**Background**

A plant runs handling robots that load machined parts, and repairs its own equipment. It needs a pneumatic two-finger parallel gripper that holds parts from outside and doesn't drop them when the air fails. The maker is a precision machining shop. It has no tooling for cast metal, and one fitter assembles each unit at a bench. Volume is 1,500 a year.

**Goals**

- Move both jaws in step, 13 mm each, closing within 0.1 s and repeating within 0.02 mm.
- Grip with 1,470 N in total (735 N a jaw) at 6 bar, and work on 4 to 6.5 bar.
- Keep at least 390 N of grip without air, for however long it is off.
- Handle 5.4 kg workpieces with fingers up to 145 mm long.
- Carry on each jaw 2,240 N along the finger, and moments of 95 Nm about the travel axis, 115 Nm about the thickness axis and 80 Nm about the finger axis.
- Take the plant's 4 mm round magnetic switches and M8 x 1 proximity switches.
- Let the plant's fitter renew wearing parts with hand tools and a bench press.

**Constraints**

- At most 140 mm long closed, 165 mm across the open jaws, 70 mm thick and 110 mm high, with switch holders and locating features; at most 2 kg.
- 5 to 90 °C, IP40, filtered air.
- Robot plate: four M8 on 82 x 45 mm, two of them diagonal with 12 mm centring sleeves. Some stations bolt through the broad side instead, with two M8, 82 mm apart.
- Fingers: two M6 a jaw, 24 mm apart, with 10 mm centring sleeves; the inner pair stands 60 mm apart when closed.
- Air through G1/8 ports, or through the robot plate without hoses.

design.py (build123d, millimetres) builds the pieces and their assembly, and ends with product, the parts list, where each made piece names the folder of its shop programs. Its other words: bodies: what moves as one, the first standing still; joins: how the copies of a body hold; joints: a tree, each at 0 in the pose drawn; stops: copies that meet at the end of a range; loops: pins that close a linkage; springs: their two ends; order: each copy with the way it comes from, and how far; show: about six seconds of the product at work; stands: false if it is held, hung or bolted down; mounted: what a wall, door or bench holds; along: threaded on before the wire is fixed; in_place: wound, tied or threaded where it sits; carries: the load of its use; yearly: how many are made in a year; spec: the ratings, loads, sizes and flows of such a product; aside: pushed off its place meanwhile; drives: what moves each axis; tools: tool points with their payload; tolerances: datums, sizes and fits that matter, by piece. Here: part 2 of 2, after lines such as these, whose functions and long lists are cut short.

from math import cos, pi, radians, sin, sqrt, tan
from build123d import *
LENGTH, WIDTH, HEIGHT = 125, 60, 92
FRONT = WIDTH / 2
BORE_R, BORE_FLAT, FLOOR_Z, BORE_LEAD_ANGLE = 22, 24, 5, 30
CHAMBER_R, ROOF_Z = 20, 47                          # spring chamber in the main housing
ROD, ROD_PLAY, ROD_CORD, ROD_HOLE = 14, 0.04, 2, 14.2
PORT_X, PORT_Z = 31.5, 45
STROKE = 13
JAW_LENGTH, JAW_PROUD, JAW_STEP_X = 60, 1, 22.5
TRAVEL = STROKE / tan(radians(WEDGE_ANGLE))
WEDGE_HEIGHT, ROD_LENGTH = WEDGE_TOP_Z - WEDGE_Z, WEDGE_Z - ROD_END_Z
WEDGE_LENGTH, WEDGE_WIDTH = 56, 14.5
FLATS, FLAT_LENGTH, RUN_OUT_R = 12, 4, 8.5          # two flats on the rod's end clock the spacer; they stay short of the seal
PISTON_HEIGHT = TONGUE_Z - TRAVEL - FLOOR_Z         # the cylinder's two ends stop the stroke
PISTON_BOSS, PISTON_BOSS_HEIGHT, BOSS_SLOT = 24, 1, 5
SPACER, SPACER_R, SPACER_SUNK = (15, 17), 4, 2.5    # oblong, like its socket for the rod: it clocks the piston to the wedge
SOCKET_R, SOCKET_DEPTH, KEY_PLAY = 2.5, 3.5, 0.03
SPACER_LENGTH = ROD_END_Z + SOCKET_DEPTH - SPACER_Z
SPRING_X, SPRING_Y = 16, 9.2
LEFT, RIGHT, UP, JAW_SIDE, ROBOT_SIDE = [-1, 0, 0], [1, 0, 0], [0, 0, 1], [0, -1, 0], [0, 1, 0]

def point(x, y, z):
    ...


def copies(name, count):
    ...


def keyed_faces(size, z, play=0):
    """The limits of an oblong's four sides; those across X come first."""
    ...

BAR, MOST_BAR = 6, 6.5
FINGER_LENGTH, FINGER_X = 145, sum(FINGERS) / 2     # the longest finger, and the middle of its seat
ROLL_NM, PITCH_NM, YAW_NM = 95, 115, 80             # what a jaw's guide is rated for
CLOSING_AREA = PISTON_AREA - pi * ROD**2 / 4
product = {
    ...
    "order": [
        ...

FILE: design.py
        {"group": "right jaw", "steps": [
            {"put": ["Base jaw-1"]},
            {"put": ["Centring sleeve-1", "Centring sleeve-2"], "from": JAW_SIDE, "travel": 10},
            {"put": ["Switching cam-2"], "from": ROBOT_SIDE, "travel": 12},
            {"put": ["Cam screw-2"], "from": ROBOT_SIDE, "travel": 15}]},
        {"group": "left jaw", "steps": [
            {"put": ["Base jaw-2"]},
            {"put": ["Centring sleeve-3", "Centring sleeve-4"], "from": JAW_SIDE, "travel": 10},
            {"put": ["Switching cam-1"], "from": ROBOT_SIDE, "travel": 12},
            {"put": ["Cam screw-1"], "from": ROBOT_SIDE, "travel": 15}]},
        # the coated slot is gauged, and each jaw is picked to match its end of it and greased
        {"put": ["@right jaw"], "from": RIGHT, "travel": 65},
        {"put": ["@left jaw"], "from": LEFT, "travel": 65},
        # the jaws stand drawn out, and slide in as the wedge sinks once its wings have entered
        {"put": ["Wedge hook-1"], "from": JAW_SIDE, "travel": 70, "aside": {
            **{name: [WEDGE_LENGTH / 2, 0, 0] for name in ("Base jaw-1", "Centring sleeve-1", "Centring sleeve-2", "Switching cam-2", "Cam screw-2")},
            **{name: [-WEDGE_LENGTH / 2, 0, 0] for name in ("Base jaw-2", "Centring sleeve-3", "Centring sleeve-4", "Switching cam-1", "Cam screw-1")}}},
        {"put": ["Cover-1"], "from": JAW_SIDE, "travel": 10},
        {"put": copies("Cover screw", 4), "from": JAW_SIDE, "travel": 15},
        {"put": copies("Spring guide pin", 4), "from": ROBOT_SIDE, "travel": 35},
        {"put": copies("Inner spring", 4), "from": ROBOT_SIDE, "travel": 40},
        {"put": copies("Closing spring", 4), "from": ROBOT_SIDE, "travel": 55},
        {"put": ["Spacer-1"], "from": ROBOT_SIDE, "travel": 30},
        {"group": "piston", "steps": [
            {"put": ["Piston-1"]},
            {"put": ["Magnet post-1"], "from": JAW_SIDE, "travel": 15},
            {"put": ["Magnet-1"], "from": JAW_SIDE, "travel": 10},
            # grease keeps the seats in their pockets while the piston is turned over
            {"put": copies("Spring seat", 4), "from": JAW_SIDE, "travel": 20},
            # stretched over the rim
            {"put": ["Quad ring-1"], "from": ROBOT_SIDE, "travel": 15},
            {"put": ["Guide band-1"], "in_place": "wound"}]},
        # the springs go in at their free length; the screw starts at 270 N, and a press keeps the piston square on them
        # until it is tightened to 25 N m, and again before it is ever loosened
        {"put": ["@piston"], "from": ROBOT_SIDE, "travel": 45},
        {"group": "sealed screw", "steps": [
            {"put": ["Piston screw-1"]},
            {"put": ["Bonded seal-1"], "from": JAW_SIDE, "travel": 40}]},
        {"put": ["@sealed screw"], "from": ROBOT_SIDE, "travel": 50},
        {"put": ["Joint seal-1", *copies("Guide sleeve", 2)], "from": ROBOT_SIDE, "travel": 40},
        {"group": "spring housing", "steps": [
            {"put": ["Spring housing-1"]},
            {"put": copies("Duct seal", 2), "from": JAW_SIDE, "travel": 10},
            {"put": copies("Port plug", 2), "from": ROBOT_SIDE, "travel": 10}]},
        # the bore and the piston's rings are greased first
        {"put": ["@spring housing"], "from": ROBOT_SIDE, "travel": 40},
        {"put": copies("Housing screw", 4), "from": ROBOT_SIDE, "travel": 45},
        {"put": ["Port plug-3", "Name plate-1"], "from": UP, "travel": 10},
        {"put": ["Sensor stop-1"], "from": ROBOT_SIDE, "travel": 70},
        {"put": ["Stop screw-1"], "from": UP, "travel": 10},
        {"put": ["Sensor clamp-1"], "from": LEFT, "travel": 15},
        {"put": copies("Clamp screw", 3), "from": LEFT, "travel": 20},
        # the label hides the cover's screws, and is renewed when the cover comes off
        {"put": ["Cover label-1"], "from": JAW_SIDE, "travel": 10},
    ],
    "show": [
        {"move": {"piston": TRAVEL}, "seconds": 1.2},
        {"move": {"piston": TRAVEL / 3}, "seconds": 0.8},
        {"move": {"piston": TRAVEL / 3}, "seconds": 0.8},
        {"move": {"piston": TRAVEL}, "seconds": 1},
        {"move": {"piston": 0}, "seconds": 0.7},
        {"move": {"piston": TRAVEL}, "seconds": 0.8},
        {"move": {"piston": 0}, "seconds": 0.7},
    ],
    "tolerances": {
        "Piston": {"features": keyed_faces(SPACER, PISTON_HEIGHT - SPACER_SUNK / 2)},
        "Spacer": {"features": keyed_faces(SPACER, SPACER_SUNK / 2, KEY_PLAY) + keyed_faces((FLATS, ROD), SPACER_LENGTH - SOCKET_DEPTH / 2)},
        "Wedge hook": {"features": keyed_faces((FLATS, ROD), FLAT_LENGTH / 2 - ROD_LENGTH, KEY_PLAY)[:2]},
    },
    "stands": False,
    "mounted": ["Spring housing-1"],
    "carries": [{"on": ["Base jaw-1", "Base jaw-2"], "newtons": 53, "way": JAW_SIDE}],
    "spec": {
        "grams": 1700,
        "size": [LENGTH, HEIGHT + JAW_PROUD, WIDTH],
        "ip": 40,
        "mates": [["Main housing-1", "G1/8"], ["Spring housing-1", "M8"], ["Base jaw-1", "M6"], ["Base jaw-2", "M6"]],
        "work": [{"drive": "piston", "by": "fluid", "out": name, "travel": STROKE, "newtons": 735, "rated": round(CLOSING_AREA * BAR / 10)}
                 for name in ("right jaw", "left jaw")],
        "loads": [
            {"on": "Base jaw-1", "newtons": 2240, "way": JAW_SIDE, "at": point(FINGER_X, 0, HEIGHT + JAW_PROUD)},
            {"on": "Base jaw-2", "newtons": 850, "way": LEFT, "at": point(-FINGER_X, 0, HEIGHT + JAW_PROUD)},
            # each rated moment as a force at a finger's length
            *[{"on": "Base jaw-1", "newtons": round(1000 * moment / FINGER_LENGTH), "way": way, "at": point(FINGER_X + x, 0, HEIGHT + JAW_PROUD + z)}
              for moment, way, x, z in ((ROLL_NM, UP, 0, FINGER_LENGTH), (PITCH_NM, RIGHT, 0, FINGER_LENGTH), (YAW_NM, UP, FINGER_LENGTH, 0))],
            {"in": "Spring housing-1", "bar": MOST_BAR},
            {"in": "Main housing-1", "bar": MOST_BAR},
        ],
        "flows": [
            {"of": "air", "bar": BAR, "in": point(-PORT_X, FRONT - 2, PORT_Z), "out": point(-SPRING_X, SPRING_Y, FLOOR_Z + PISTON_BOSS_HEIGHT / 2), "bore": 2},
            {"of": "air", "bar": BAR, "in": point(PORT_X, FRONT - 2, PORT_Z), "out": point(CHAMBER_R + SPRING_Y, 0, PORT_Z), "bore": 2},
        ],
    },
}
